We supply hardware to makers of outward-opening, top-hung windows. They want a friction stay hinge: a concealed linkage, fitted in pairs at the sides of the sash, that both hinges the sash and holds it open.

1. Volume: 200,000 stays a year. Design one hand; the other will be its mirror image.
2. Sash: up to 1200 x 1200 mm and 35 kg, carried by the pair alone.
3. Fit: the side faces of frame and sash are flat, parallel and 17 mm apart. Folded, the stay must fill that gap to within 0.5 mm. The same 17 mm gap runs over the sash's head. The frame takes a base 18 mm wide (±0.2 mm). Closed length is 610 mm (±1 mm), the trade's 24 inch size.
4. Fixing: ISO 7049 ST4.8 pan-head screws, head 9.5 x 3.7 mm, into frame and sash. The fitter must be able to shift the sash at least 3 mm along the stay before fixing it for good.
5. Opening: 30 to 45 degrees, ended by a positive stop.
6. Holding: the sash stays wherever it is left. The fitter can adjust the hold with a common screwdriver. Moving the sash takes no more than 100 N by hand.
7. Shut: the stay draws the sash's top corner onto the gasket, lets it move no more than 0.5 mm in or out, and holds it against 1200 Pa of wind suction.
8. Life: 25,000 openings, outdoors in rain, without rust.
9. Mass: no more than 520 g each.
10. Our trade is strip pressing and small plastic mouldings. Our roll-forming line can't pierce or cut.

**Design reasoning**

**What the sash asks of one stay**

Half of a 35 kg sash is about 175 N, acting 600 mm below the top edge. Suction of 1200 Pa on 1.44 m² is 1730 N, or about 430 N at each corner. Shut, everything under the sash must fit in 17 mm.

**Letting the top edge sink**

A plain top hinge with a separate stay is simplest. At 38 degrees, though, the sash would turn it with 343 N x 0.6 m x sin 38° = 127 Nm, and friction would have to hold all of that.

Instead, a strut pivots on a track near its foot and carries the sash arm at its far end. A brace ties the strut to a slider, and a short link ties the slider to the arm's nose. As the sash swings out its top edge sinks, so its centre of mass rises by less than 10 mm over the whole movement.

Strut and brace are 253.5 and 251.5 mm between pivots. Opening the strut to 38.3 degrees draws the slider 110 mm and sets the sash at 38.2 degrees. The short link then pulls with 175 x 210 / 257 = 143 N, the brace with 118 N. Along the track these nearly cancel, leaving 12 N for friction to hold.

If all pivots folded onto one line, the linkage would shut at dead centre. The sash arm therefore shuts 1.5 mm off the track's centre line, flush with its outer edge.

A cross link joins the middles of brace and sash arm and keeps both from bowing. It is one bar more than the motion needs, so it binds unless the distance between its holes stays constant. With the holes placed as they are, that distance is 53.2 mm shut, half open and open, within a few hundredths. Each pivot has 0.17 mm of play.

**Three layers in 17 mm**

The arms fold into three layers, with undersides 6.9, 10.0 and 13.1 mm above the frame. They are 15 mm wide and 2.5 mm thick, with 0.6 mm between layers. With 3 mm strip the stack would reach 17.1 mm before any rivet head, and the stay would weigh about 530 g.

The sash arm is sunk 1.4 mm at each pivot, which puts the rivet heads 0.1 mm below the sash's face. Its screw holes lie where the middle layer is empty, so the 3.7 mm heads clear the lowest arms by 1.4 mm, though one passes a slider rivet's head by only 0.1 mm. A slot gives a 4.8 mm screw 4.2 mm of travel for setting the sash.

The strut starts in the lowest layer and steps up to the middle one. With the sash open it takes 296 N at its head, 280 N of it along its length. Over the 6.2 mm between the outer layers that bends the step with 280 x 6.2 / 15.6 = 111 MPa. Sideways bending and direct push bring it to about 170 MPa, against 230 MPa for annealed 304. A hard pull by hand or a gust takes it past that, so strut and track are pressed from cold-rolled 304 with a yield of at least 380 MPa.

All arms are stainless 304, tumbled and passivated. Plated steel would wear bare at the sliding faces and rust. Progressive dies and press tools suit 200,000 a year; they ask for bend radii of one thickness and holes clear of the bends.

**A track with its foot and stop in one piece**

The track is a lipped channel, 18 x 5 mm, in 1 mm stainless. Rolling suits such a section, but our line can't cut bridges, so the foot and stop would become extra pieces. A progressive die raises both from the floor, folds the lips and closes the walls over a mandrel.

The foot bridge lifts the strut clear of the lips. At 10.8 mm wide, it leaves 0.3 mm to each. The stop is a low bridge whose square edge meets the slider's core, steel on steel.

In a gust the strut pushes its foot with up to 687 N, as worked out below. With walls at 45 degrees, the foot bridge's corners would reach an estimated 240 to 355 MPa under the open sash, and up to 355 x 687 / 296 = 824 MPa in the gust. Its walls therefore rise at 30 degrees. Their lines meet within the strut's thickness, so they carry the push mostly lengthwise. The gust lifts one wall's foot and presses the other down with 687 x 7.65 / 29.5 = 178 N. Bending is then worst at the rivet's edge, with (687 x 2.35 / 2 - 178 x 2.5) / 1.8 = 201 MPa, and direct push brings it to about 233 MPa.

**Friction that the fitter can set**

Tight rivets alone would hold at first, but they can't be reset as they wear. The brake sits in the slider instead. A slotted M5 x 0.5 brass screw presses a nylon pad onto the track's floor, and the reaction lifts the slider against the undersides of the lips. With a friction coefficient of 0.2 at both faces, holding 12 N takes a push of 30 N.

An all-nylon slider would have to hold the rivets and screw in plastic. Ours is glass-filled nylon over a 1.5 mm stainless core, which reaches 1.1 mm under each lip. Both slider rivets and the screw are anchored in the core. The nylon between core and lips is squeezed, not bent.

**Eight pivots that neither bind nor rattle**

At each pivot one arm turns on a moulded nylon bush over a 5 mm rivet shoulder. The 4 mm tail is set steel on steel in the other piece, so riveting can't pinch the bush. With the sash open, the worst bush carries 296 / (5 x 2.4) = 25 MPa. In a 1200 Pa gust the slanted cam also pushes the shut arm down with up to 430 x tan 50° = 512 N, and the bushes at the strut's foot and head each take (175 + 512) / (5 x 2.4) = 57 MPa. The rivets are cold headed from stainless wire. The thrust washers, 5 x 8 x 0.3 mm nylon, are bought.

The short link's nose end is raised 1.4 mm so that its rivet clears the cap by 1 mm. A nylon nose piece fills the space between link and sash arm there; its collar is rebated for the sash's corner.

**Drawing the corner home**

The sash arm's tip is cut at 50 degrees on its outer side. It enters a hooded cap of glass-filled nylon at the track's end and wedges on a cam. A plain socket would locate the tip but not pull it in. Suction loads the cam with 430 / cos 50° = 670 N. The cap is plugged under the lips and riveted, and a frame screw 25 mm from the cam passes through both cap and track.

Moulding asks for draft, cored-out walls, and slides for the cap's pocket and the lip grooves.

**Order of assembly**

1. Put three bushes and the nose piece on the sash arm.
2. Rivet the brace and short link through the slider into its core.
3. Rivet on the strut and cross link, then the sash arm.
4. Stick the pad and foot bush in place with grease, and feed the slider in from the cap end. The foot bridge and stop bar the other way.
5. Rivet the strut's foot, then fit and rivet the cap.
6. Drive the friction screw with soft thread lock and preset the drag.

**Check against the brief**

The model doesn't yet have the changes called for below, such as the cam set 0.2 mm closer to the tip.

- **Volume:** not yet shown. The tooling suits 200,000 a year, but nine rivets a stay make 1.8 million settings, whose machine time must be worked out. Rivets and screw lie outside our trade and must be bought in.
- **35 kg sash:** to be tested. The strut holds the sash's weight by hand calculation. Pulling the sash shut with 100 N briefly takes its step to about 250 MPa, above annealed yield but below the 380 MPa of the cold-rolled strip. The foot bridge reaches about 233 MPa at most, in a gust. Both places must be tested, and the harder strip may crack in forming.
- **Fit:** met at nominal sizes: base 18 mm (±0.2), length 610 mm (±1), stack 17 mm (within 0.5). The tolerances of strip and forming must still be added up. The cap (20.5 mm) and collar (19.5 mm) stand higher only in the gap over the sash's head. The collar also stands 1.5 mm beyond the track's outer edge.
- **Fixing:** met, with 4.2 mm of shift against 3 mm, all away from the collar, if the screw starts at the slot's nose end. There its head only just clears the short link, and the next one a slider rivet; slot and hole must move before release.
- **Opening:** met, 38.2 degrees within 30 to 45, with a steel stop.
- **Holding and adjustment:** to be tested. The brake has no spring, so it must be reset as it wears.
- **Hand force:** to be tested. The estimate is 45 N with the brake slack and 100 N with it set hard, which leaves no margin, so the brake's setting must be capped lower.
- **Corner play:** missed. The tip has 0.4 mm to the pocket's straight wall, and about 0.6 mm once the sash's weight takes up the pivots' play. The gasket keeps the tip on the cam. Before release, the pocket's cam must come 0.2 mm closer to the tip, which leaves 0.6 - 0.2 = 0.4 mm but asks for closer moulding and a check that a hung sash still shuts home. The straight wall must stay where it is, as the tip swings about 0.2 mm past its shut place on the way in. How firmly the cam draws the corner onto the gasket isn't worked out yet, and must be.
- **Suction:** to be tested, above all the cap and the bushes at the strut's foot and head. On a land 3 mm long and 2.5 mm high, 670 N gives 89 MPa, which is high for nylon, as are the bushes' 57 MPa when wet; the land must be longer and the bushes of a stronger plastic. The frame screw through the cap must not be left out. The gust also bends the strut's step with up to 687 x 6.2 / 15.6 = 273 MPa, and direct push adds 687 / 37.5 = 18 MPa. Annealed strip wouldn't hold these 291 MPa; the cold-rolled strip, at 380 MPa, does. So does the foot bridge with its 233 MPa. These sums leave out the strut's bowing under the push, so its buckling has to be calculated too.
- **25,000 openings:** to be tested, above all the bushes' creep and the bridge's cut ends. Under a full load the strut's rib also brushes a lip near the shut position, with an estimated 8 N, and marks it; the rib must be reshaped to clear it.
- **Rust:** met by material; the metal pieces are stainless or brass.
- **Mass:** met, about 470 g against 520 g.

design.py (build123d, millimetres) builds the pieces and their assembly, and ends with product, the parts list, where each made piece names the folder of its shop programs. Its other words: bodies: what moves as one, the first standing still; joins: how the copies of a body hold; joints: a tree, each at 0 in the pose drawn; holds_by: the pair that keeps a setting, or hand, or load; stops: copies that meet at the end of a range; loops: pins that close a linkage; order: each copy with the way it comes from, and how far; show: about six seconds of the product at work; stands: false if it is held, hung or bolted down; mounted: what a wall, door or bench holds; comes_out: pulls right out; part_of: the larger machine; carries: the load of its use; yearly: how many are made in a year; spec: the ratings, loads, sizes and flows of such a product.

FILE: design.py
"""Friction stay hinge for a top-hung window, drawn fully open. The track lies along y, cap end at +y.
This is one hand of the pair; the stay for the other jamb is its mirror image."""
from math import acos, asin, atan2, cos, degrees, radians, sin, sqrt, tan

from build123d import *


# Linkage: distances between pivots, and the strut's angle to the track when open
LENGTH, FOOT_AT, OPEN = 610, 25, 38.3
STRUT_KNEE, STRUT_TOP = 253.5, 52  # foot to brace pivot, and on to the sash arm
BRACE, BRACE_CROSS = 251.5, 122  # slider pivot to strut, and to cross link
SHORT_LINK, CROSS_LINK, SLIDER_PITCH = 42, 53.2, 18
SHUT_OFFSET = 1.5  # the shut sash arm lies flush with the track's outer edge, so no link folds to dead centre and the tip is led in along the cam
CROSS_OFFSET = -0.17  # off the centre line of the sash arm, which fits one way only; the redundant cross link then runs true within 0.05

# Track: 18 mm wide for the standard friction stay groove, holes for ISO 7049 ST4.8 window screws (head 9.5 x 3.7)
# It lies flat on the frame; the screw in its slot also passes the cap's tongue, and holds both against the pull on the cam
TRACK_L, TRACK_W, TRACK_H, TRACK_T, LIP_GAP = 608, 18, 5, 1, 11.4
FIXING_D, TRACK_HOLES, TRACK_SLOT_AT, TRACK_SLOT_L = 5, (4.6, 210, 394), 578.5, 10
BRIDGE_L, BRIDGE_W, BRIDGE_ANGLE = 29.5, 10.8, 30  # the bridge under the foot of the strut, as wide as the lips let pass; the lines of its walls meet within the strut, so that its push hardly bends them
STOP_L, STOP_W, STOP_H = 10, 4, 1.8  # a low bridge across the track; its cut edge stops the slider's steel core

# Arms: 17 mm standard stack from the frame face to the sash face
STACK, ARM_W, ARM_T, GAP = 17, 15, 2.5, 0.6
EYE, END_R, CORNER_R = 7.5, 8.5, 1.5
LOW = 6.9  # undersides of the three layers
MID = LOW + ARM_T + GAP
TOP = MID + ARM_T + GAP
SEAT_DEPTH, SEAT_HALF, SEAT_ANGLE = STACK - TOP - ARM_T, 5.2, 35
BEND_R = ARM_T
STEP_AT, STEP_ANGLE = 236, 35
GROOVE_FROM, GROOVE_TO, GROOVE_W, GROOVE_DEPTH = 22, 212, 7, 1.4  # flat floor and walls at 45 degrees
RAISE, RAISE_R = 1.4, 11.5
SASH_TAIL, SASH_HOLES, SASH_HOLE_D = 348, (34.5, 79, 245, 339), 5.8
SASH_SLOT_AT, SASH_SLOT_L = 18, 9
TIP, TIP_R, TIP_ANGLE = 17, 2.5, 50

# Pivots: a shouldered rivet is set steel on steel in one piece; the other turns on a bush, snug between its flange and a washer under the head
HEAD_D, HEAD_H, EDGE_R = 8, 1, 0.3
SHOULDER_D, TAIL_D, PLAY, PIVOT_PLAY = 5, 4, 0.1, 0.12
BUSH_HOLE, BUSH_FLANGE_D, WASHER_T = 6.4, 10, 0.3
SINK_D, SINK_ANGLE = 7.8, 120
SET_D, SET_H = 6.5, 1  # a tail as spun over
HOLLOW_D, HOLLOW_DEPTH = 4.4, 0.3  # in the heads of the slider's rivets; the depth, in diameters
CAP_RIVET_AT, CAP_RIVET_HEAD, CAP_HOLLOW_D = 594, 6, 2.5

# Slider, from the brace pivot toward the cap
SLIDER_FROM, SLIDER_TO, SLIDER_W, SLIDER_TOP = -9, 44, 17, LOW - GAP
RUN, SLIDE_PLAY, DRAFT, SKIN = 0.2, 0.3, 1, 0.8
SCREW_AT, SCREW_D, SCREW_PITCH, SCREW_L, SCREW_SLOT, SCREW_TURN = 37, 5, 0.5, 3.8, (0.8, 1.2), 25
CORE_TO, CORE_W, CORE_T, CROWN_D, CROWN_H = 43, 13.6, 1.5, 7.5, 1.2
PAD_D, PAD_RIM, PAD_T, PAD_FLOOR, PAD_SQUEEZE = 9.4, 0.7, 1.7, 1.3, 0.03

# Cap, along the track
CAP_H, HOOD_FROM, FLANGE_FROM, TONGUE_FROM, CAP_CHAMFER = 20.5, 599, 589, 576, 1.5
CAP_BORE_D, CAP_FLOOR, CAP_SLOT_AT, CAP_SLOT_L, CAP_SEAT_D, CAP_SEAT = 8, 3, 580.5, 6, 10, 2.5
CAM_L, CAM_LEAD, CAM_SQUEEZE, TIP_PLAY, TONGUE_CORE = 3, 33, 0.03, 0.4, 7
POCKET_Z, POCKET_H = 12.2, 4.8  # takes the tip in a window whose gap is up to 1 over the stack
CAP_CORES = ((0, 8.8, 13, 3.5, 9), (-5.3, 15.5, 3.5, 6, 5))  # y, z, width, height, depth

# Nose piece, from the nose pivot along the sash arm; its collar stands above the stack, and the sash's corner is set against it
NOSE_FROM, CHEEK_TO, PRONG_TO, PRONG_W, NOSE_H = -7.5, -0.5, 2, 14, 7
LEAF_TO, LEAF_T = 4.5, TOP - GAP - LOW - RAISE - ARM_T

# Sizes that follow from these
BUSH_D, SHOULDER_HOLE, TAIL_HOLE = BUSH_HOLE - PLAY / 2, SHOULDER_D + PIVOT_PLAY, TAIL_D + PLAY
BRIDGE_TOP, LIP_UNDER, SOLE = LOW - GAP, TRACK_H - TRACK_T, 2 * TRACK_T
NECK_W, FEET_W, HOOD_AT = LIP_GAP - 2 * SLIDE_PLAY, TRACK_W - 2 * TRACK_T - 2 * RUN, (HOOD_FROM + LENGTH) / 2
CORE_Z = LIP_UNDER - SKIN - CORE_T
SLIDER_PINS = ((0, 0), (SLIDER_PITCH, 0))
PIVOT_GRIP = WASHER_T + ARM_T + GAP
SLIDER_GRIP, NOSE_GRIP = PIVOT_GRIP + SLIDER_TOP - CORE_Z - CORE_T, PIVOT_GRIP + LEAF_T
BASE = (Align.CENTER, Align.CENTER, Align.MIN)


def heading(a, b):
    return degrees(atan2(b.Y - a.Y, b.X - a.X))


def apex(a, to_a, b, to_b):
    """The pivot that lies to_a from a and to_b from b, left of the line from a to b."""
    span = (b - a).length
    turn = degrees(acos((to_a**2 + span**2 - to_b**2) / (2 * to_a * span)))
    return a + (b - a).normalized().rotate(Axis.Z, turn) * to_a


def strut_pivots(angle):
    """The strut's foot, knee and head, and the brace's pivot on the slider."""
    foot, way = Vector(0, FOOT_AT), Vector(sin(radians(angle)), cos(radians(angle)))
    knee = foot + way * STRUT_KNEE
    return foot, knee, knee + way * STRUT_TOP, Vector(0, knee.Y + sqrt(BRACE**2 - knee.X**2))


# Shut, the folded links set the sash arm's pivots, from its nose pivot
SHUT = degrees(asin(SHUT_OFFSET / (STRUT_KNEE + STRUT_TOP)))
*_, head_shut, pin_shut = strut_pivots(SHUT)
FOLDED = SLIDER_PITCH + sqrt(SHORT_LINK**2 - SHUT_OFFSET**2)  # from the brace's slider pivot to the nose pivot
NOSE_SHUT = pin_shut.Y + FOLDED
SASH_STRUT, SASH_CROSS = NOSE_SHUT - head_shut.Y, FOLDED + BRACE_CROSS - CROSS_LINK
SASH_CORNER = NOSE_SHUT - (LENGTH - STACK)  # the cap butts into the frame's corner, and the standard 17 mm cavity runs all round the sash

# The eight pivots, open
foot, knee, head, brace_pin = strut_pivots(OPEN)
link_pin = brace_pin + Vector(0, SLIDER_PITCH)
nose = apex(link_pin, SHORT_LINK, head, SASH_STRUT)
cross_low = brace_pin + (knee - brace_pin) * (BRACE_CROSS / BRACE)
cross_top = nose + Vector(SASH_CROSS, CROSS_OFFSET).rotate(Axis.Z, heading(nose, head))
SWING, STROKE = OPEN - SHUT, pin_shut.Y - brace_pin.Y
STOP_AT = brace_pin.Y + SLIDER_FROM - STOP_W / 2


def bar(length):
    """Outline of an arm with its end pivots at x = 0 and x = length."""
    with BuildSketch() as outline:
        with Locations((length / 2, 0)):
            SlotOverall(length + 2 * EYE, 2 * END_R)
            Rectangle(2 * length, ARM_W, mode=Mode.INTERSECT)
        fillet(outline.vertices(), CORNER_R)
    return outline.sketch


def stepped(levels):
    """Side view of stepped strip; levels: (x, z of the underside) at the middle of each bend."""
    with BuildSketch(Plane.XZ) as side:
        with BuildLine():
            FilletPolyline([(x, z + ARM_T / 2) for x, z in levels], radius=BEND_R + ARM_T / 2)
        trace(line_width=ARM_T)
    return side.sketch


def dent(length, width, height):
    """A round-ended pad with walls at 45 degrees, by the sizes of its top."""
    with BuildPart() as pad:
        with BuildSketch():
            SlotOverall(length + 2 * height, width + 2 * height) if length > width else Circle(width / 2 + height)
        extrude(amount=height, taper=45)
    return pad.part


def bridge(length, width, rise, z, angle=45):
    """What lies under a lanced bridge's upper face (z = TRACK_T) or lower face (z = 0)."""
    with BuildPart() as arch:
        with BuildSketch(Plane.XZ):
            with Locations((0, z + rise / 2)):
                Trapezoid(length + (2 * z - TRACK_T) * tan(radians(angle / 2)), rise, angle)
        extrude(amount=width / 2, both=True)
    return arch.part


def make_track():
    """Along x from the foot end."""
    arches = {z: [Pos(FOOT_AT, 0) * bridge(BRIDGE_L, BRIDGE_W, BRIDGE_TOP - TRACK_T, z, BRIDGE_ANGLE),
                  Pos(STOP_AT, 0) * Rot(0, 0, 90) * bridge(STOP_L, STOP_W, STOP_H, z)] for z in (TRACK_T, 0)}
    with BuildPart() as track:
        with BuildSketch(Plane.YZ):
            with Locations((0, TRACK_H / 2)):
                RectangleRounded(TRACK_W, TRACK_H, 2 * TRACK_T)
                RectangleRounded(TRACK_W - 2 * TRACK_T, TRACK_H - 2 * TRACK_T, TRACK_T, mode=Mode.SUBTRACT)
            with Locations((0, TRACK_H)):
                Rectangle(LIP_GAP, TRACK_H, mode=Mode.SUBTRACT)
        extrude(amount=TRACK_L)
        add(arches[TRACK_T])  # lanced bridges: the strut's foot, and the slider's stop
        add(arches[0], mode=Mode.SUBTRACT)
        with BuildSketch():
            with Locations([(x, 0) for x in TRACK_HOLES]):
                Circle(FIXING_D / 2)
            with Locations((TRACK_SLOT_AT, 0)):
                SlotOverall(TRACK_SLOT_L, FIXING_D)
            with Locations((FOOT_AT, 0)):
                Circle(TAIL_HOLE / 2)
        extrude(amount=BRIDGE_TOP, mode=Mode.SUBTRACT)
        with Locations(Location((CAP_RIVET_AT, 0, 0), (180, 0, 0))):
            CounterSinkHole(TAIL_HOLE / 2, CAP_RIVET_HEAD / 2, counter_sink_angle=SINK_ANGLE)
    return track.part


def make_strut():
    """Along x from the foot pivot."""
    length, rise = STRUT_KNEE + STRUT_TOP, MID - LOW
    groove = dent(GROOVE_TO - GROOVE_FROM - 2 * GROOVE_DEPTH, GROOVE_W - 2 * GROOVE_DEPTH, GROOVE_DEPTH)
    side = stepped([(-ARM_W, 0), (STEP_AT, 0), (STEP_AT + rise / tan(radians(STEP_ANGLE)), rise), (length + ARM_W, rise)])
    outline = bar(length)
    with BuildPart() as strut:
        extrude(side, ARM_W, both=True)
        extrude(outline, STACK, both=True, mode=Mode.INTERSECT)
        for z, mode in ((0, Mode.ADD), (ARM_T, Mode.SUBTRACT)):
            with Locations(((GROOVE_FROM + GROOVE_TO) / 2, 0, z)):
                add(groove, rotation=(180, 0, 0), mode=mode)
        Hole(BUSH_HOLE / 2)
        with Locations((STRUT_KNEE, 0, rise + ARM_T), Location((length, 0, rise), (180, 0, 0))):
            CounterSinkHole(TAIL_HOLE / 2, SINK_D / 2, counter_sink_angle=SINK_ANGLE)
    return strut.part


def make_brace():
    """Along x from the slider pivot."""
    outline = bar(BRACE)
    with BuildPart() as brace:
        extrude(outline, ARM_T)
        with Locations((0, 0), (BRACE_CROSS, 0), (BRACE, 0)):
            Hole(BUSH_HOLE / 2)
    return brace.part


def make_cross_link():
    """Along x from the brace pivot; both rivets finish flush."""
    outline = bar(CROSS_LINK)
    with BuildPart() as link:
        extrude(outline, ARM_T)
        with Locations((0, 0, ARM_T), Location((CROSS_LINK, 0, 0), (180, 0, 0))):
            CounterSinkHole(TAIL_HOLE / 2, SINK_D / 2, counter_sink_angle=SINK_ANGLE)
    return link.part


def short_link_form():
    """The short link's pressed shape before its outline: raised round the nose pivot, so that the rivet clears the cap."""
    side = stepped([(0, RAISE), (RAISE_R, RAISE), (RAISE_R + RAISE / tan(radians(SEAT_ANGLE)), 0), (2 * SHORT_LINK, 0)])
    with BuildPart() as form:
        revolve(side, Axis.Z)
    return Pos(SHORT_LINK, 0) * form.part


def make_short_link():
    """Along x from the slider pivot."""
    form, outline = short_link_form(), bar(SHORT_LINK)
    with BuildPart() as link:
        add(form)
        extrude(outline, STACK, both=True, mode=Mode.INTERSECT)
        Hole(BUSH_HOLE / 2)
        with Locations((SHORT_LINK, 0)):
            Hole(TAIL_HOLE / 2)
    return link.part


def sash_arm_form():
    """The sash arm's pressed shape before its outline: a sunken seat at each pivot keeps the rivets off the sash."""
    out = SEAT_HALF + SEAT_DEPTH / tan(radians(SEAT_ANGLE))
    seat = [(-out, SEAT_DEPTH), (-SEAT_HALF, 0), (SEAT_HALF, 0), (out, SEAT_DEPTH)]
    seats = [(at + x, z) for at in (0, SASH_CROSS, SASH_STRUT) for x, z in seat]
    side = stepped([(-3 * TIP, 0), *seats[2:], (SASH_TAIL + 2 * TIP, SEAT_DEPTH)])
    with BuildPart() as form:
        extrude(side, 2 * ARM_W, both=True)
    return form.part


def sash_arm_outline():
    """The tip is straight on the frame side and slanted on the outer side."""
    point = -TIP + TIP_R - TIP_R / tan(radians(TIP_ANGLE / 2))
    shoulder = point + ARM_W / tan(radians(TIP_ANGLE))
    tail = bar(SASH_TAIL - EYE)
    with BuildSketch() as outline:
        Polygon((point, -ARM_W / 2), (EYE, -ARM_W / 2), (EYE, ARM_W / 2), (shoulder, ARM_W / 2), align=None)
        fillet(outline.vertices().sort_by(Axis.X)[:2], TIP_R)
        add(tail)
    return outline.sketch


def make_sash_arm():
    """Along x from the nose pivot; +y is the outer side."""
    form, outline = sash_arm_form(), sash_arm_outline()
    with BuildPart() as arm:
        add(form)
        extrude(outline, STACK, both=True, mode=Mode.INTERSECT)
        with BuildSketch():
            with Locations((0, 0), (SASH_CROSS, CROSS_OFFSET), (SASH_STRUT, 0)):
                Circle(BUSH_HOLE / 2)
            with Locations([(x, 0) for x in SASH_HOLES]):
                Circle(SASH_HOLE_D / 2)
            with Locations((SASH_SLOT_AT, 0)):
                SlotOverall(SASH_SLOT_L, SASH_HOLE_D)
        extrude(amount=STACK, mode=Mode.SUBTRACT)
    return arm.part


def crown(z):
    """The core's emboss for the screw and its pad, rising from z."""
    return Pos(SCREW_AT, 0, z) * dent(CROWN_D, CROWN_D, CROWN_H)


def make_slider():
    """Along x from the brace pivot, z from the track's back; drawn lifted against the lips by the friction screw."""
    middle, length, room = (SLIDER_FROM + SLIDER_TO) / 2, SLIDER_TO - SLIDER_FROM, crown(CORE_Z + CORE_T)
    with BuildPart() as slider:
        with BuildSketch(Plane.XY.offset(TRACK_H + SLIDE_PLAY)):  # flange over the lips
            with Locations((middle, 0)):
                RectangleRounded(length, SLIDER_W, CORNER_R)
        extrude(amount=SLIDER_TOP - TRACK_H - SLIDE_PLAY)
        chamfer(slider.edges().group_by(Axis.Z)[-1], 2 * RUN)
        with BuildSketch(Plane.YZ.offset(SLIDER_FROM)) as section:  # neck, and a skin round the core's edges under the lips
            with Locations((0, (SOLE + LIP_UNDER) / 2)):
                Rectangle(FEET_W, LIP_UNDER - SOLE)
            fillet(section.vertices().group_by(Axis.Y)[-1], TRACK_T)
            with Locations((0, LIP_UNDER)):
                Rectangle(NECK_W, TRACK_T + SLIDE_PLAY, align=(Align.CENTER, Align.MIN))
        extrude(amount=length)
        with Locations((CORE_TO + PLAY, 0, CORE_Z)):  # pocket for the core
            Box(length, CORE_W + 2 * PLAY, CORE_T, align=(Align.MAX, Align.CENTER, Align.MIN), mode=Mode.SUBTRACT)
        add(room, mode=Mode.SUBTRACT)
        with Locations(*SLIDER_PINS):
            Hole(SHOULDER_HOLE / 2)
        with Locations((SCREW_AT, 0)):
            Hole(SCREW_D / 2 + RUN)
    return slider.part


def make_slider_core():
    # Holds both rivets and the friction screw, reaches under the track's lips, and meets the stop with its end
    above, below = crown(CORE_T), crown(0)
    with BuildPart() as core:
        with BuildSketch():
            with Locations(((SLIDER_FROM + CORE_TO) / 2, 0)):
                RectangleRounded(CORE_TO - SLIDER_FROM, CORE_W, CORNER_R)
        extrude(amount=CORE_T)
        add(above)
        add(below, mode=Mode.SUBTRACT)
        with Locations((SCREW_AT, 0)):
            Hole(SCREW_D / 2)
        with Locations([Location((x, y, 0), (180, 0, 0)) for x, y in SLIDER_PINS]):
            CounterSinkHole(TAIL_HOLE / 2, SET_D / 2, counter_sink_angle=SINK_ANGLE)
    return core.part


def make_friction_pad():
    # Lies in the core's emboss; the screw presses it onto the track's floor, which lifts the slider against the lips
    with BuildPart() as pad:
        with BuildSketch():
            Circle(PAD_D / 2)
        extrude(amount=PAD_T)
        chamfer(pad.edges().sort_by(Axis.Z)[-1], PAD_T - PAD_RIM)
        with Locations((0, 0, PAD_FLOOR)):
            Cylinder(SCREW_D / 2 + RUN, PAD_T, align=BASE, mode=Mode.SUBTRACT)
    return pad.part


def make_friction_screw():
    """M5 x 0.5 slotted grub screw, from its flat point; the short link still passes over it when it is slackened by more than a turn."""
    with BuildPart() as screw:
        Cylinder(SCREW_D / 2, SCREW_L, align=BASE)
        chamfer(screw.edges().filter_by(GeomType.CIRCLE), SCREW_PITCH / 2)
        with Locations((0, 0, SCREW_L - SCREW_SLOT[1])):
            Box(2 * SCREW_D, *SCREW_SLOT, align=BASE, mode=Mode.SUBTRACT)
    return screw.part


def cap_pocket(squeeze=CAM_SQUEEZE):
    # The hood's pocket: a cam lies flat on the tip's slanted side and wedges it home; a straight wall keeps it from going further
    flank = ARM_W / 2 - SHUT_OFFSET
    wall, side, mouth = flank + TIP_PLAY, -TRACK_W / 2, HOOD_FROM - TRACK_W
    slant = Vector(1, 0).rotate(Axis.Z, TIP_ANGLE)
    touch = Vector(NOSE_SHUT + TIP - TIP_R, flank - TIP_R) + slant.rotate(Axis.Z, -90) * (TIP_R - squeeze)
    point, heel = touch + slant * ((wall - touch.Y) / slant.Y), touch - slant * CAM_L
    lead = (heel.X + (side - heel.Y) * tan(radians(CAM_LEAD)), side)
    with BuildPart() as pocket:
        with BuildSketch(Plane.XY.offset(POCKET_Z)) as plan:
            Polygon((mouth, wall), (mouth, side), lead, heel, point, align=None)
            fillet(plan.vertices().sort_by(Axis.X)[-1], TIP_R - 0.5)
        extrude(amount=POCKET_H)
    return pocket.part


def cap_coring():
    # Hollows in the back of the hood, below and beside the pocket
    with BuildPart() as coring:
        for y, z, width, height, depth in CAP_CORES:
            with BuildSketch(Plane.YZ.offset(LENGTH)):
                with Locations((y, z)):
                    RectangleRounded(width, height, 1)
            extrude(amount=-depth, taper=DRAFT)
    return coring.part

def make_end_cap():
    """Along x in the track's frame; the stay opens toward -y."""
    pocket, coring, over, under = cap_pocket(), cap_coring(), TRACK_H + RUN, LIP_UNDER - RUN
    side = [(FLANGE_FROM, NECK_W / 2), (FLANGE_FROM + (TRACK_W - NECK_W) / 2, TRACK_W / 2), (LENGTH, TRACK_W / 2)]
    with BuildPart() as cap:
        with BuildSketch(Plane.XY.offset(over)):  # hood
            with Locations((HOOD_AT, 0)):
                Rectangle(LENGTH - HOOD_FROM, TRACK_W)
        extrude(amount=CAP_H - over, taper=DRAFT)
        chamfer(cap.edges().group_by(Axis.Z)[-1], CAP_CHAMFER)
        with BuildSketch(Plane.XY.offset(over)):  # flange over the lips
            Polygon(*[(x, -y) for x, y in side], *side[::-1], align=None)
        extrude(amount=SLIDER_TOP - over, taper=DRAFT)
        with BuildSketch(Plane.YZ.offset(TONGUE_FROM)):  # tongue; its edges lie under the lips
            with Locations((0, (TRACK_T + under) / 2)):
                RectangleRounded(FEET_W, under - TRACK_T, TRACK_T)
        extrude(amount=LENGTH - TONGUE_FROM)
        with Locations(((FLANGE_FROM + LENGTH) / 2, 0, under)):  # neck between the lips
            Box(LENGTH - FLANGE_FROM, NECK_W, over - under, align=BASE)
        with Locations((LENGTH, 0, 0)):  # back wall over the track's end
            Box(LENGTH - TRACK_L - PLAY, TRACK_W, over, align=(Align.MAX, Align.CENTER, Align.MIN))
        add([pocket, coring], mode=Mode.SUBTRACT)
        with BuildSketch(Plane.XY.offset(TRACK_T)):  # hollow in the tongue
            with Locations((HOOD_AT, 0)):
                RectangleRounded(TONGUE_CORE, TONGUE_CORE, 1)
        extrude(amount=TRACK_H - TRACK_T, taper=DRAFT, mode=Mode.SUBTRACT)
        with BuildSketch(Plane.XY.offset(CAP_FLOOR)):  # recess for the rivet
            with Locations((CAP_RIVET_AT, 0)):
                Circle(CAP_BORE_D / 2)
        extrude(amount=SLIDER_TOP - CAP_FLOOR, taper=-DRAFT, mode=Mode.SUBTRACT)
        with BuildSketch(Plane.XY.offset(CAP_SEAT)):  # seat for the fixing screw, whose head stays under the short link
            with Locations((TONGUE_FROM, 0)):
                SlotCenterToCenter(2 * (CAP_SLOT_AT - TONGUE_FROM) + CAP_SLOT_L - FIXING_D, CAP_SEAT_D)
        extrude(amount=under - CAP_SEAT, taper=-DRAFT, mode=Mode.SUBTRACT)
        with BuildSketch():
            with Locations((CAP_RIVET_AT, 0)):
                Circle(TAIL_HOLE / 2)
            with Locations((CAP_SLOT_AT, 0)):
                SlotOverall(CAP_SLOT_L, FIXING_D)
        extrude(amount=CAP_FLOOR, mode=Mode.SUBTRACT)
    return cap.part

def make_nose_piece():
    """A collar behind the sash arm's tip; its leaf, under z = 0, lies between the bush and the short link, where the rivet traps it."""
    with BuildPart() as piece:
        for to, width in ((CHEEK_TO, TRACK_W), (PRONG_TO, PRONG_W)):
            with BuildSketch():
                with Locations(((NOSE_FROM + to) / 2, 0)):
                    RectangleRounded(to - NOSE_FROM, width, 1)
            extrude(amount=NOSE_H, taper=DRAFT)
        with BuildSketch():  # notch round the rivet
            with Locations((EYE / 2, 0)):
                SlotCenterToCenter(EYE, HEAD_D + 2 * RUN)
        extrude(amount=NOSE_H, taper=-DRAFT, mode=Mode.SUBTRACT)
        with Locations((SASH_CORNER, 0, GAP + STACK - TOP - PLAY)):  # rebate for the sash's corner
            Box(TIP, TRACK_W, NOSE_H, align=(Align.MIN, Align.CENTER, Align.MIN), mode=Mode.SUBTRACT)
        Box(2 * TIP, ARM_W + 2 * RUN, GAP + ARM_T + RUN, align=BASE, mode=Mode.SUBTRACT)
        with BuildSketch():
            with Locations(((NOSE_FROM + LEAF_TO) / 2, 0)):
                RectangleRounded(LEAF_TO - NOSE_FROM, TRACK_W, 1)
            Circle(SHOULDER_D / 2 + RUN, mode=Mode.SUBTRACT)
        extrude(amount=-LEAF_T)
    return piece.part


def make_pivot_bush():
    # Flange on z = 0, between the arms; the greased sleeve is thin and shut in at both ends, so that it can't creep away
    with BuildPart() as bush:
        Cylinder(BUSH_FLANGE_D / 2, GAP, align=BASE)
        Cylinder(BUSH_D / 2, GAP + ARM_T - PLAY, align=BASE)
        Hole(SHOULDER_HOLE / 2)
    return bush.part


def make_pivot_washer():
    # Keeps the rivet's head off the turning arm
    with BuildPart() as washer:
        Cylinder(HEAD_D / 2, WASHER_T, align=BASE)
        Hole(SHOULDER_HOLE / 2)
    return washer.part


def rivet(shank, head_d=HEAD_D, face=((0, -HEAD_H),)):
    """A rivet as set, with its head under z = 0; shank: (radius, z) from under the head to the axis; face: the head's face, from the axis outward."""
    with BuildPart() as body:
        with BuildSketch(Plane.XZ) as section:
            Polygon(*face, (head_d / 2, -HEAD_H), (head_d / 2, 0), *shank, align=None)
            fillet(section.vertices().group_by(Axis.Y)[0].sort_by(Axis.X)[-1], EDGE_R)
        revolve(axis=Axis.Z)
    return body.part


def shoulder(length):
    return [(SHOULDER_D / 2, 0), (SHOULDER_D / 2, length), (TAIL_D / 2, length)]


def flush_tail(z, sink_d):
    return [(TAIL_D / 2, z - (sink_d - TAIL_D) / 2 / tan(radians(SINK_ANGLE / 2))), (sink_d / 2, z), (0, z)]


def raised_tail(z):
    return [(TAIL_D / 2, z), (SET_D / 2, z), (SET_D / 2, z + SET_H - EDGE_R), (SET_D / 2 - EDGE_R, z + SET_H), (0, z + SET_H)]


def hollow_face(d):
    return [(0, HOLLOW_DEPTH * d - HEAD_H), (d / 3, HOLLOW_DEPTH * d * 2 / 3 - HEAD_H), (d / 2, -HEAD_H)]


def make_pivot_rivet():
    return rivet(shoulder(PIVOT_GRIP) + flush_tail(PIVOT_GRIP + ARM_T, SINK_D))


def make_foot_rivet():
    return rivet(shoulder(PIVOT_GRIP) + raised_tail(PIVOT_GRIP + TRACK_T))


def make_nose_rivet():
    return rivet(shoulder(NOSE_GRIP) + raised_tail(NOSE_GRIP + ARM_T))


def make_slider_rivet():
    """Its hollow head keeps the arm on; its shoulder passes the slider and stands on the steel core."""
    return rivet(shoulder(SLIDER_GRIP) + flush_tail(SLIDER_GRIP + CORE_T, SET_D), face=hollow_face(HOLLOW_D))


def make_cap_rivet():
    return rivet([(TAIL_D / 2, 0)] + flush_tail(CAP_FLOOR, CAP_RIVET_HEAD), CAP_RIVET_HEAD, hollow_face(CAP_HOLLOW_D))


def placed(at, toward, z):
    return Location((at.X, at.Y, z), (0, 0, heading(at, toward)))


def up(at, z):
    return Location((at.X, at.Y, z))


def down(at, z):
    return Location((at.X, at.Y, z), (180, 0, 0))


if __name__ == "__main__":
    along = Rot(0, 0, 90)
    slide, sash = up(brace_pin, 0) * along, placed(nose, head, TOP)
    bush, washer, pivot_rivet, slider_rivet = make_pivot_bush(), make_pivot_washer(), make_pivot_rivet(), make_slider_rivet()
    assembly = Compound(children=[
        along * make_track(),  # Track-1
        along * make_end_cap(),  # End cap-1
        down(Vector(0, CAP_RIVET_AT), CAP_FLOOR) * make_cap_rivet(),  # Cap rivet-1
        slide * make_slider(),  # Slider-1
        slide * Pos(0, 0, CORE_Z) * make_slider_core(),  # Slider core-1
        slide * Pos(SCREW_AT, 0, TRACK_T) * make_friction_pad(),  # Friction pad-1
        slide * Location((SCREW_AT, 0, TRACK_T + PAD_FLOOR - PAD_SQUEEZE), (0, 0, SCREW_TURN)) * make_friction_screw(),  # Friction screw-1
        placed(foot, head, LOW) * make_strut(),  # Strut-1
        placed(brace_pin, knee, LOW) * make_brace(),  # Brace-1
        placed(link_pin, nose, LOW) * make_short_link(),  # Short link-1
        placed(cross_low, cross_top, MID) * make_cross_link(),  # Cross link-1
        sash * make_sash_arm(),  # Sash arm-1
        sash * Pos(0, 0, -GAP) * make_nose_piece(),  # Nose piece-1
        *[down(at, MID) * bush for at in (knee, cross_low)],  # Pivot bush
        *[up(at, TOP - GAP) * bush for at in (head, cross_top, nose)],  # Pivot bush
        *[up(at, LOW - GAP) * bush for at in (foot, brace_pin, link_pin)],  # Pivot bush
        *[down(at, LOW) * washer for at in (knee, cross_low)],  # Pivot washer
        *[up(at, TOP + ARM_T) * washer for at in (head, cross_top, nose)],  # Pivot washer
        *[up(at, LOW + ARM_T) * washer for at in (foot, brace_pin, link_pin)],  # Pivot washer
        *[up(at, MID - PIVOT_GRIP) * pivot_rivet for at in (knee, cross_low)],  # Pivot rivet
        *[down(at, MID + ARM_T + PIVOT_GRIP) * pivot_rivet for at in (head, cross_top)],  # Pivot rivet
        *[down(at, SLIDER_TOP + PIVOT_GRIP) * slider_rivet for at in (brace_pin, link_pin)],  # Slider rivet
        down(foot, BRIDGE_TOP + PIVOT_GRIP) * make_foot_rivet(),  # Foot rivet-1
        down(nose, MID + ARM_T + PIVOT_GRIP) * make_nose_rivet(),  # Nose rivet-1
    ])

STEEL = {"material": "stainless steel 304", "finish": "stainless steel"}
M5 = {"d": SCREW_D, "pitch": SCREW_PITCH}
KINDS = [
    (("Track", "Strut", "Brace", "Short link", "Cross link", "Sash arm"), STEEL),  # track and strut from cold-rolled strip, yield at least 380 MPa
    (("Slider core",), {**STEEL, "threads": [{**M5, "male": False, "from": [SCREW_AT, 0, CROWN_H], "to": [SCREW_AT, 0, CROWN_H + CORE_T]}]}),
    (("Pivot rivet", "Slider rivet", "Foot rivet", "Nose rivet", "Cap rivet"), {**STEEL, "set": True}),
    (("End cap", "Slider", "Friction pad"), {"material": "PA6-GF30", "finish": "black plastic"}),
    (("Nose piece", "Pivot bush"), {"material": "PA6", "finish": "black plastic"}),
    (("Friction screw",), {"material": "brass C260", "finish": "brass", "threads": [{**M5, "male": True, "from": [0, 0, 0], "to": [0, 0, SCREW_L]}]}),
]
UP, DOWN = [0, 0, 1], [0, 0, -1]


def put(way, *copies, travel=20):
    return {"put": list(copies), "from": way, "travel": travel}


def bushes(*numbers):
    return [f"Pivot bush-{n}" for n in numbers]


def washers(*numbers):
    return [f"Pivot washer-{n}" for n in numbers]


def pin(at, z):
    return {"at": [at.X, at.Y, z], "axis": UP}


product = {
    "name": "Friction stay hinge",
    "yearly": 200000,
    "pieces": {name: {"folder": name.lower().replace(" ", "_"), **kind} for names, kind in KINDS for name in names}
    | {"Pivot washer": {"bought": "nylon washer M5 x 8 x 0.3", "material": "PA6", "finish": "black plastic"}},
    "bodies": {  # bushes and washers float, and may turn with either side
        "track": ["Track-1", "End cap-1", "Cap rivet-1", "Foot rivet-1"],
        "slider": ["Slider-1", "Slider core-1", "Friction pad-1", "Slider rivet-1", "Slider rivet-2"],
        "screw": ["Friction screw-1"],
        "strut": ["Strut-1", "Pivot rivet-1", "Pivot rivet-3", *bushes(6), *washers(6)],
        "brace": ["Brace-1", *bushes(1, 2, 7), *washers(1, 2, 7)],
        "short link": ["Short link-1", "Nose rivet-1", *bushes(8), *washers(8)],
        "cross link": ["Cross link-1", "Pivot rivet-2", "Pivot rivet-4"],
        "sash arm": ["Sash arm-1", "Nose piece-1", *bushes(3, 4, 5), *washers(3, 4, 5)],
    },
    "joins": [[a, b, "stake"] for a, b in (
        ("Cap rivet-1", "Track-1"), ("Foot rivet-1", "Track-1"), ("Nose rivet-1", "Short link-1"),
        ("Pivot rivet-1", "Strut-1"), ("Pivot rivet-3", "Strut-1"), ("Pivot rivet-2", "Cross link-1"), ("Pivot rivet-4", "Cross link-1"),
        ("Slider rivet-1", "Slider core-1"), ("Slider rivet-2", "Slider core-1"))],
    "joints": [
        {"name": "close", "type": "hinge", "on": "track", "moves": "strut", **pin(foot, LOW), "range": [0, SWING]},
        {"name": "slide", "type": "slide", "on": "track", "moves": "slider", "at": [0, brace_pin.Y, TRACK_H], "axis": [0, 1, 0],
         "range": [0, STROKE], "holds_by": ["Friction pad-1", "Track-1"]},
        {"name": "knee", "type": "hinge", "on": "strut", "moves": "brace", **pin(knee, MID)},
        {"name": "sash", "type": "hinge", "on": "strut", "moves": "sash arm", **pin(head, TOP)},
        {"name": "link", "type": "hinge", "on": "slider", "moves": "short link", **pin(link_pin, LOW)},
        {"name": "cross", "type": "hinge", "on": "brace", "moves": "cross link", **pin(cross_low, MID)},
        # The screw goes in with a drop of soft thread lock, which keeps the setting and still lets a screwdriver turn it
        {"name": "friction", "type": "screw", "on": "slider", "moves": "screw", **pin(brace_pin + Vector(0, SCREW_AT), SLIDER_TOP),
         "pitch": SCREW_PITCH, "range": [0, 360 * SCREW_L / SCREW_PITCH], "comes_out": True},
    ],
    "loops": [
        {"between": ["brace", "slider"], **pin(brace_pin, LOW)},
        {"between": ["short link", "sash arm"], **pin(nose, TOP)},
        {"between": ["cross link", "sash arm"], **pin(cross_top, TOP)},
    ],
    "stops": [
        {"joint": "close", "at": 0, "between": ["Slider core-1", "Track-1"]},
        # The cap locates the tip; in a window it is the frame that stops the sash and takes a slam
        {"joint": "close", "at": SWING, "between": ["Sash arm-1", "End cap-1"]},
        {"joint": "friction", "at": 0, "between": ["Friction screw-1", "Friction pad-1"]},
    ],
    "order": [
        {"group": "sash arm", "steps": [
            {"put": ["Sash arm-1"]},
            put(DOWN, *bushes(3, 4, 5)),
            put(list((nose - head).normalized()), "Nose piece-1", travel=30)]},
        {"group": "linkage", "steps": [
            {"put": ["Slider core-1"]},
            put(UP, "Slider-1"),
            put(UP, *bushes(7, 8)),
            put(UP, "Brace-1", "Short link-1"),
            put(UP, *washers(7, 8), *bushes(1, 2)),
            put(UP, "Slider rivet-1", "Slider rivet-2"),
            put(UP, "Strut-1", "Cross link-1"),
            put(DOWN, *washers(1, 2)),
            put(DOWN, "Pivot rivet-1", "Pivot rivet-2"),
            put(UP, "@sash arm"),
            put(UP, *washers(3, 4, 5)),
            put(UP, "Pivot rivet-3", "Pivot rivet-4", "Nose rivet-1"),
            put(DOWN, *bushes(6), "Friction pad-1")]},  # grease holds both until they are in the track
        {"put": ["Track-1"]},
        put([0, 1, 0], "@linkage", travel=210),
        put(UP, *washers(6)),
        put(UP, "Foot rivet-1"),
        put([0, 1, 0], "End cap-1", travel=40),
        put(UP, "Cap rivet-1"),
        put(UP, "Friction screw-1"),
    ],
    "show": [{"move": {"close": SWING}, "seconds": 2.5}, {"move": {"close": SWING / 2}, "seconds": 1.5}, {"move": {"close": 0}, "seconds": 2}],
    "stands": False,
    "mounted": ["Track-1"],  # the sash arm is screwed to the sash as well, which stiffens it
    "part_of": "top-hung window",
    # Half of a 35 kg sash, with the cap at the top of the window; the weight really acts 600 from the nose, past the arm's end
    "carries": [{"on": ["Sash arm-1"], "newtons": 175, "way": [0, -1, 0]}],
    "spec": {"size": [None, LENGTH, None], "grams": 470, "work": [{"drive": "close", "by": "hand", "out": "slide", "travel": 110}],
             "loads": [{"on": "Strut-1", "newtons": 300, "way": [-0.33, -0.94, 0], "at": [head.X, head.Y, MID + ARM_T]},  # the open sash's weight on its two pivots
                       {"on": "Short link-1", "newtons": 145, "way": list((nose - link_pin).normalized()), "at": [nose.X, nose.Y, LOW + RAISE + ARM_T]},
                       # 1200 Pa of suction on the shut sash: 430 N at this corner, square to the cam
                       {"on": "End cap-1", "newtons": 670, "way": list(Vector(1, 0).rotate(Axis.Z, TIP_ANGLE)), "at": [SHUT_OFFSET - 2, NOSE_SHUT + TIP - 1.5, TOP + ARM_T / 2]}]},
}
